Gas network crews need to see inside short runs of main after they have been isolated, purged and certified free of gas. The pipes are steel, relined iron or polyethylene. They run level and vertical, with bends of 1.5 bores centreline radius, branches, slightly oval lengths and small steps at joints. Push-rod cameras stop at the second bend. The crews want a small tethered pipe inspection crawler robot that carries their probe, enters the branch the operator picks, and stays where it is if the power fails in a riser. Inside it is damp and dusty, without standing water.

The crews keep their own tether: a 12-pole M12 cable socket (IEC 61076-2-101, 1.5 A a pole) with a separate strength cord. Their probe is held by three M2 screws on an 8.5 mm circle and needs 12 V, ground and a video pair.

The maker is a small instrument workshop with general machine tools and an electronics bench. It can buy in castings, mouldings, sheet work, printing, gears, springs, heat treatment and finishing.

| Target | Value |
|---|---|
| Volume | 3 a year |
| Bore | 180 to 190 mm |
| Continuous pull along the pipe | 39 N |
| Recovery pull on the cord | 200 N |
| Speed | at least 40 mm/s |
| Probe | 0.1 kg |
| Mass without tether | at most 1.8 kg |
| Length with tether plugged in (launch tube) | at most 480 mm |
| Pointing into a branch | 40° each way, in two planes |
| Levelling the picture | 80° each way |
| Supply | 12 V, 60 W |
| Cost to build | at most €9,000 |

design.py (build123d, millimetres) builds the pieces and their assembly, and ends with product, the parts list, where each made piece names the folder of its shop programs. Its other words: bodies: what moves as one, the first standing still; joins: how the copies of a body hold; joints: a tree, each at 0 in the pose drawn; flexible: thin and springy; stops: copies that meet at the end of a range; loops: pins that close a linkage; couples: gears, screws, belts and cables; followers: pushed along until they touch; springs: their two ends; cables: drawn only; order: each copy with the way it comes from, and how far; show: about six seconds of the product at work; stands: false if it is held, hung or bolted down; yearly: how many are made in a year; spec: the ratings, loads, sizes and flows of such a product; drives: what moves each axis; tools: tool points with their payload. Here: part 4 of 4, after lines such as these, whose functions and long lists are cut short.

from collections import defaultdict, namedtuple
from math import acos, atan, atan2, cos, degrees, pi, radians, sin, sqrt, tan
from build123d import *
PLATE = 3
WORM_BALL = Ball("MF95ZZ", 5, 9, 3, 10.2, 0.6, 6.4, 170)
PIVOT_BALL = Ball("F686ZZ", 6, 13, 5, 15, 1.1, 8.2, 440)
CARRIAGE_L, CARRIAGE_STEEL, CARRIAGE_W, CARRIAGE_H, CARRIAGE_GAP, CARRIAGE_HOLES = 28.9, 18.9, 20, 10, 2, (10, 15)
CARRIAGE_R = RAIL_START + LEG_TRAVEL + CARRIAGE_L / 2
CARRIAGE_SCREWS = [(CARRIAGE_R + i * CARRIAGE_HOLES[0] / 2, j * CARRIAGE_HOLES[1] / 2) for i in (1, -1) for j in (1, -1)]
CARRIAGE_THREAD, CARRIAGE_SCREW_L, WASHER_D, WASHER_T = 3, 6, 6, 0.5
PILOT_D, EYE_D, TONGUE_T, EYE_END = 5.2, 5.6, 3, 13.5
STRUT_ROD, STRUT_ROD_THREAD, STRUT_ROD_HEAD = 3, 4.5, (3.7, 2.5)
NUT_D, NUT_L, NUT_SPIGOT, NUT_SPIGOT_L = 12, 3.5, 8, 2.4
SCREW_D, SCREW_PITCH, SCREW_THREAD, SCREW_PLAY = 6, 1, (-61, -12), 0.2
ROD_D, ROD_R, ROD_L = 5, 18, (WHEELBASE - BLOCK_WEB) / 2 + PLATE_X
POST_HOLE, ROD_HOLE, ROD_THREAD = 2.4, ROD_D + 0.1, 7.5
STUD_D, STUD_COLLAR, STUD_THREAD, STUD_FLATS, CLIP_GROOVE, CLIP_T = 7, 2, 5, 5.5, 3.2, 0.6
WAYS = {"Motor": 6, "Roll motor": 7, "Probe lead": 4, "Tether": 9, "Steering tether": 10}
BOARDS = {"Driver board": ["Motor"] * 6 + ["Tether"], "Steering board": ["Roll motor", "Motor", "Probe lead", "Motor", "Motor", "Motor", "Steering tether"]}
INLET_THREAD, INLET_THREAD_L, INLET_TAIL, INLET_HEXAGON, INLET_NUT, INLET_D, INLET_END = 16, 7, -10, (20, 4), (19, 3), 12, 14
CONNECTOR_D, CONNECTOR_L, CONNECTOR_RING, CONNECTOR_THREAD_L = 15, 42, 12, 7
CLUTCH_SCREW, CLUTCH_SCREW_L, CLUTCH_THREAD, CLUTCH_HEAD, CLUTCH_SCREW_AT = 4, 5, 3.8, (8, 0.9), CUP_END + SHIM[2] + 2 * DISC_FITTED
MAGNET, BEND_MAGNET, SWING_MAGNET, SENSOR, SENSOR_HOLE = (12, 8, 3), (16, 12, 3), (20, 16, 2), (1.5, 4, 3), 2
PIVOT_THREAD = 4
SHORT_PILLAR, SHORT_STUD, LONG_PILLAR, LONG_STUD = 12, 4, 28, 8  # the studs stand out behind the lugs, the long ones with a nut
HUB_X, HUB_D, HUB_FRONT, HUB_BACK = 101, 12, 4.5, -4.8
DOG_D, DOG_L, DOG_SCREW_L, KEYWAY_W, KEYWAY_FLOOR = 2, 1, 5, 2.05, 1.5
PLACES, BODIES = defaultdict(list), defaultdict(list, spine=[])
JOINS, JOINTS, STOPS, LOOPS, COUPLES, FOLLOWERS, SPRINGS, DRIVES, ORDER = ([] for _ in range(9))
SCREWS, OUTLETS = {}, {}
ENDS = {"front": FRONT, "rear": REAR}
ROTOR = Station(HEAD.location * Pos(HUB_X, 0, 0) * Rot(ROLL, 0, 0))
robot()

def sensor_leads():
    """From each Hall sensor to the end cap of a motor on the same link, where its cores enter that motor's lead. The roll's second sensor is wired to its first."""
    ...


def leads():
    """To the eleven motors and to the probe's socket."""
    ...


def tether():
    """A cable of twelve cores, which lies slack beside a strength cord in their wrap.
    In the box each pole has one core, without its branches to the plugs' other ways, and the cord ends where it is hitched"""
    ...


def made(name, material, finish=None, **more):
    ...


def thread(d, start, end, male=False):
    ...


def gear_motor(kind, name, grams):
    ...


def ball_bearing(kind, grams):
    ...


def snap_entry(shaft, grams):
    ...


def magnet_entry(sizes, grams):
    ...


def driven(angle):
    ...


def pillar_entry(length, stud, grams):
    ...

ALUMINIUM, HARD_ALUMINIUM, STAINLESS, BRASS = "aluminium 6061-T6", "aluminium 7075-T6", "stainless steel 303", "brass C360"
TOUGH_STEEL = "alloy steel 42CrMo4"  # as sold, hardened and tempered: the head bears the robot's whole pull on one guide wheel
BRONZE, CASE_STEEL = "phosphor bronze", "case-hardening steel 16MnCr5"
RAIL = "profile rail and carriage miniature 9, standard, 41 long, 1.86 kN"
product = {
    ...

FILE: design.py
    "pieces": {
        **dict(made(name, ALUMINIUM) for name in (
            "Wheel hub", "Fork plate", "Front motor bracket", "Rear motor bracket", "Leg", "Motor nose", "Wheel motor nose", "Roll motor nose", "Motor tube", "Motor cap",
            "End plate", "Centre block", "Spider", "Neck", "Cross", "Drive cheek", "Bush cheek", "Frame bridge", "Head plate", "Guide block", "Guide fork", "Cord anchor")),
        **dict(made(name, ALUMINIUM, "#55533f anodised aluminium") for name in ("Yoke", "Bend motor plate")),
        **dict(made(name, TOUGH_STEEL, "nickel") for name in ("Head hub", "Guide rod")),
        **dict(made(name, STAINLESS, "stainless steel") for name in ("Wheel axle", "Screw gear", "Pinion", "Coupling")),
        **dict(made(name, "rubber EPDM", "black rubber") for name in ("Upper lead seal", "Lower lead seal")),
        **dict(made(name, "FR4", "green plastic") for name in BOARDS),
        **dict([
            made("Tyre", "rubber NR", "black rubber"),
            made("Worm", CASE_STEEL, "blackened steel"),
            made("Worm wheel", BRONZE, "bronze"),
            made("Thrust collar", "steel C45", "blackened steel"),
            made("Slip spindle", TOUGH_STEEL, "blackened steel"),
            made("Clutch cup", BRONZE, "bronze"),
            made("Idler", BRASS),
            made("Stop bush", BRASS),
            made("Lid gasket", "foam", "black rubber"),
            made("Worm cover", "PA12", "#f2f0dc plastic"),
            made("Strut barrel", BRASS, "nickel"),
            made("Strut eye", STAINLESS, "stainless steel", threads=[thread(2.5, (0, 0, EYE_END), (0, 0, EYE_END - STRUT_ROD_THREAD - 1))]),
            made("Strut rod", STAINLESS, "stainless steel", threads=[thread(2.5, (0, 0, -1.1), (0, 0, -STRUT_ROD_THREAD), True)]),
            made("Strut spring", "spring steel", "#6e3430 paint"),
            made("Lead screw", STAINLESS, "stainless steel", threads=[thread(SCREW_D, (0, 0, SCREW_THREAD[0]), (0, 0, SCREW_THREAD[1]), True)]),
            made("Lead nut", BRASS, threads=[thread(SCREW_D, (0, 0, -NUT_L), (0, 0, NUT_SPIGOT_L))]),
            made("Idler stud", STAINLESS, "stainless steel", threads=[thread(3, (0, 0, -1.1), (0, 0, -PLATE - STUD_THREAD), True)]),
            made("Tie rod", ALUMINIUM, threads=[thread(3, (0, 0, 0), (0, 0, ROD_THREAD)), thread(3, (0, 0, ROD_L), (0, 0, ROD_L - ROD_THREAD))]),
            made("Gear cover", "PA12", "#78847a plastic"),
            made("Box lid", "PA12", "black plastic"),
            made("Guide axle", HARD_ALUMINIUM),
            made("Guide spring", "spring steel", "steel"),
            made("Guide wheel", "acetal (POM)", "black plastic")]),
        **gear_motor("Wheel", "planetary gear motor 13 mm, 26:1, 12 V, 1.5 W, 440 rpm, 0.028 N m, encoder", 26),
        **gear_motor("Spread", "planetary gear motor 13 mm, 67:1, 12 V, 1.5 W, 170 rpm, 0.065 N m, encoder", 28),
        **gear_motor("Steering", "planetary gear motor 13 mm, 1119:1, 12 V, 1.5 W, 10 rpm, 0.35 N m", 32),
        "Rail": {"bought": RAIL, "material": "bearing steel", "finish": "blackened steel", "grams": 15.6},
        "Carriage": {"bought": RAIL, "material": "bearing steel", "finish": "#8c8e84 steel", "grams": 16,
                     "threads": [thread(3, (r - CARRIAGE_R, t, CARRIAGE_H), (r - CARRIAGE_R, t, CARRIAGE_H - CARRIAGE_THREAD)) for r, t in CARRIAGE_SCREWS]},
        "Carriage screw": {"bought": "button head screw M3 x 6 with captive washer 6 x 0.5, stainless", "material": "stainless steel", "finish": "stainless steel", "grams": 0.55,
                           "threads": [thread(3, (0, 0, 0), (0, 0, WASHER_T - CARRIAGE_SCREW_L), True)]},
        **ball_bearing("Bearing", 0.65), **ball_bearing("Worm bearing", 0.7), **ball_bearing("Tail bearing", 0.6), **ball_bearing("Thrust bearing", 3.4),
        **ball_bearing("Pivot bearing", 3), **ball_bearing("Swing bearing", 3.9),
        "Worm snap ring": snap_entry(WORM_BALL.bore, 0.06),
        "Hub snap ring": snap_entry(PIVOT_BALL.bore, 0.07),
        "Clutch shim": {"bought": "shim washer DIN 988 4 x 8 x 0.2", "material": "spring steel", "finish": "steel", "grams": 0.06},
        "Disc spring": {"bought": "disc spring DIN 2093 A, 8 x 4.2 x 0.4, 210 N", "material": "spring steel 51CrV4", "finish": "blackened steel", "grams": 0.11, "flexible": True},
        "Clutch screw": {"bought": "extra low head socket screw M4 x 5, head 8 x 0.9, stainless", "material": "stainless steel", "finish": "stainless steel", "grams": 0.8,
                         "threads": [thread(CLUTCH_SCREW, (0, 0, 0), (0, 0, -CLUTCH_SCREW_L), True)]},
        "Probe socket": {"bought": "nano circular socket 3.1 x 3.7, keyed, 4 ways, 1 A, on a lead", "material": "PA6", "finish": "black plastic", "grams": 0.05},
        "Guide bush": {"bought": "wrapped composite bush 5 x 7 x 5", "material": "mild steel strip with sintered bronze and PTFE lining", "finish": "tin-plated steel", "grams": 0.71},
        "Ring magnet": magnet_entry(MAGNET, 1.4),
        "Bend magnet": magnet_entry(BEND_MAGNET, 2),
        "Swing magnet": magnet_entry(SWING_MAGNET, 1.7),
        "Hall sensor": {"bought": "linear Hall sensor DRV5055A4 in TO-92, +-176 mT, 3.3 V, 0.006 A", "material": "PA6", "finish": "black plastic", "grams": 0.1},
        "Lead sleeve": {"bought": "silicone sleeving 1.5 x 2, cut 4 long", "material": "silicone", "finish": "black rubber", "grams": 0.01},
        "Probe sleeve": {"bought": "silicone sleeving 1.2 x 2.5, cut 4 long", "material": "silicone", "finish": "black rubber", "grams": 0.02},
        "Dog screw": {"bought": "set screw with dog point ISO 4028 M3 x 5, stainless", "material": "stainless steel", "finish": "stainless steel", "grams": 0.19,
                      "threads": [thread(3, (0, 0, 0), (0, 0, DOG_L - DOG_SCREW_L), True)]},
        "Cover washer": {"bought": "large washer 1.8 x 7 x 0.5, stainless", "material": "stainless steel", "finish": "stainless steel", "grams": 0.14},
        "Pivot screw": {"bought": "low-head shoulder screw 4 x 3, M3, stainless", "material": "stainless steel", "finish": "stainless steel", "grams": 0.9,
                        "threads": [thread(3, (0, 0, 0), (0, 0, -PIVOT_THREAD), True)]},
        "Short pillar": pillar_entry(SHORT_PILLAR, SHORT_STUD, 1.1),
        "Long pillar": pillar_entry(LONG_PILLAR, LONG_STUD, 3.2),
        "Pillar nut": {"bought": "ISO4032 M2", "finish": "stainless steel"},
        "Spider pin": {"bought": "ISO2338 2x8"},
        "Leg pin": {"bought": "ISO2338 2x10"},
        "E-clip": {"bought": "DIN6799 3.2"},
        "Boot": {"bought": "adhesive heat-shrink cable boot 15 to 5, 14 long", "material": "rubber", "finish": "#3c4034 rubber", "grams": 0.6},
        "Potting": {"bought": "electronic-grade RTV silicone, a cone of 0.5 g round the lead", "material": "silicone", "finish": "#d6d4ac rubber", "grams": 0.5},
        "Board spacer": {"bought": "nylon spacer 2.4 x 4.5 x 5", "material": "PA6", "finish": "white plastic", "grams": 0.1},
        **{f"{kind} {half}": {"bought": f"JST SH {half} {code}, {n} ways, 1 A", "material": "PA6", "finish": "white plastic", "grams": 0.1}
           for kind, n in WAYS.items() for half, code in (("socket", f"SM{n:02}B-SRSS-TB"), ("plug", f"SHR-{n:02}V-S"))},
        "Tether inlet": {"bought": "M12 panel plug, 12 poles, 30 V, 1.5 A a pole, IP67, front mounting M16 x 1.5, with its seal", "material": "brass", "finish": "nickel", "grams": 16,
                         "threads": [thread(INLET_THREAD, (0, 0, 0), (0, 0, -INLET_THREAD_L), True), thread(INLET_D, (0, 0, INLET_HEXAGON[1]), (0, 0, INLET_END), True)]},
        "Inlet nut": {"bought": "lock nut M16 x 1.5, 19 across flats, 3 high", "material": "brass", "finish": "nickel", "grams": 3,
                      "threads": [thread(INLET_THREAD, (0, 0, 0), (0, 0, INLET_NUT[1]))]},
        "Tether connector": {"bought": "M12 cable socket, 12 poles, 30 V, 1.5 A a pole, IP67, moulded on its cable", "material": "PA6", "finish": "black plastic", "grams": 12,
                             "threads": [thread(INLET_D, (0, 0, 0), (0, 0, CONNECTOR_THREAD_L))]},
        **{name: {"bought": f"{standard} {'' if standard == 'TAPPING' else 'M'}{d}x{length}", "finish": "stainless steel"} for name, (standard, d, length) in SCREWS.items()},
        "Precision screw M1.6x4": {"bought": "precision pan head screw JCIS 10-70 type 3, M1.6 x 4, stainless", "material": "stainless steel", "finish": "stainless steel", "grams": 0.09,
                                   "threads": [thread(1.6, (0, 0, 0), (0, 0, -4), True)]},
    },
    "bodies": BODIES,
    "joins": JOINS,
    "joints": JOINTS,
    "stops": STOPS,
    "loops": LOOPS,
    "couples": COUPLES,
    "followers": FOLLOWERS,
    "springs": SPRINGS,
    "drives": DRIVES,
    # Rails: 12 V for the drives from a supply of 60 W outside the pipe. Each board has a feed of its own in the tether, fused at the supply: the driver board takes 2 A at most,
    #   through three ways of 1 A (fuse 3 A), the steering board 0.9 A, through two (fuse 1.5 A).
    #   12 V for the logic and the probe on a core of its own, fused at 0.5 A; from it a step-down converter on each board makes 3.3 V, 0.05 A for controller, bus transceiver, encoders and Hall sensors.
    # The tether's twelve poles of 1.5 A: two in parallel for the driver board, one for the steering board, one for the logic, four in parallel for ground, an RS-485 pair and
    #   a video pair. Parallel poles are bridged at their solder cups. With every channel at its limit the robot takes 3.25 A: 1 A at most on a feeding pole, 0.8 A on a ground pole.
    #   At the 5 A of all three fuses together, a feeding pole carries 1.5 A at most and a ground pole 1.25 A.
    # On each board an SM712 TVS array clamps the RS-485 pair to ground at the tether's socket, and a resistor keeps the transceiver off the bus while the controller is in reset.
    # Stop: a latching button at the supply opens the drives' rail only, so all counts are kept. Worms and lead screws lock themselves, and the steering gearheads hold the head up to
    #   their clutches' torque. No brakes, no fans.
    # Driver board, sockets 1 to 6: rear wheel 3, front wheel 3, rear wheel 1, rear wheel 2, front wheel 2, front wheel 1.
    # Steering board, sockets 1 to 6: head roll, bend, probe, swing, front nut, rear nut. The probe's lead brings 12 V, 0.25 A, ground and the video pair to the socket in the head's hub.
    # A channel is half a DRV8848, whose current the controller reads, and two inputs. It is limited to 0.33 A, or for a steering motor to 0.08 A, which is 0.45 N m.
    #   Its lead carries the motor's two wires, 3.3 V, ground, A and B.
    # A and B come from the encoder of a wheel or spread motor. The Hall sensors give the head's angles outright, also after a clutch has slipped; each magnet's zero is stored after
    #   assembly. The roll motor's lead has the roll's sine and cosine on A and B, and the swing on a seventh core; the bend is on A of its own motor's lead.
    #   If bend or swing is forced 3 degrees off its set angle, a guide wheel has caught, and the controller stops the wheels.
    # Each nut is homed at 0.1 A with the legs on their inner stops. Spreading, the motor's current rises where the tyres meet the wall: that gives the bore, and the count from
    #   there the struts' travel and the wall force. The controller presses the struts in by 2.4, for 16 to 22 N on each tyre. At an elbow or branch it backs the front nut off,
    #   and turns the body after the head by the wheels' speeds. Bores: 176, where the legs are on their stops, to 193;
    #   from 180 on the body floats on its springs, 0.9 to 1.6 under the middle of a level pipe. A nut that runs on ends at its stop bush.
    "cables": [*leads(), *sensor_leads(), *tether()],
    "order": ORDER,
    "tools": [{"on": "Head hub-1", "at": ROTOR.at(HUB_FRONT), "payload_kg": 0.1}],
    "stands": False,
    "show": [
        {"move": {**{f"{end} nut": 10 for end in ENDS}, **{f"guide arm {k}": 2 for k in (1, 2, 3)}}, "seconds": 1.2},
        {"move": driven(360), "seconds": 1.5, "steady": True},
        {"move": {"swing": -50, "head roll": 60, **driven(540)}, "seconds": 1.1},
        {"move": {"swing": 0, "bend": 35, "head roll": 0, **driven(720)}, "seconds": 1.2},
        {"move": {"bend": 0, **{f"{end} nut": 0 for end in ENDS}}, "seconds": 1},
    ],
    "spec": {"grams": 1440,
             "volts": 12, "watts": 60,
             "loads": [{"on": "Guide wheel-1", "newtons": 39, "way": [-1, 0, 0]},  # the six wheels' rated pull, against a step
                       {"on": "Cord anchor-1", "newtons": 200, "way": [-1, 0, 0]}]},  # dragged out by the tether's cord on six locked tyres
}
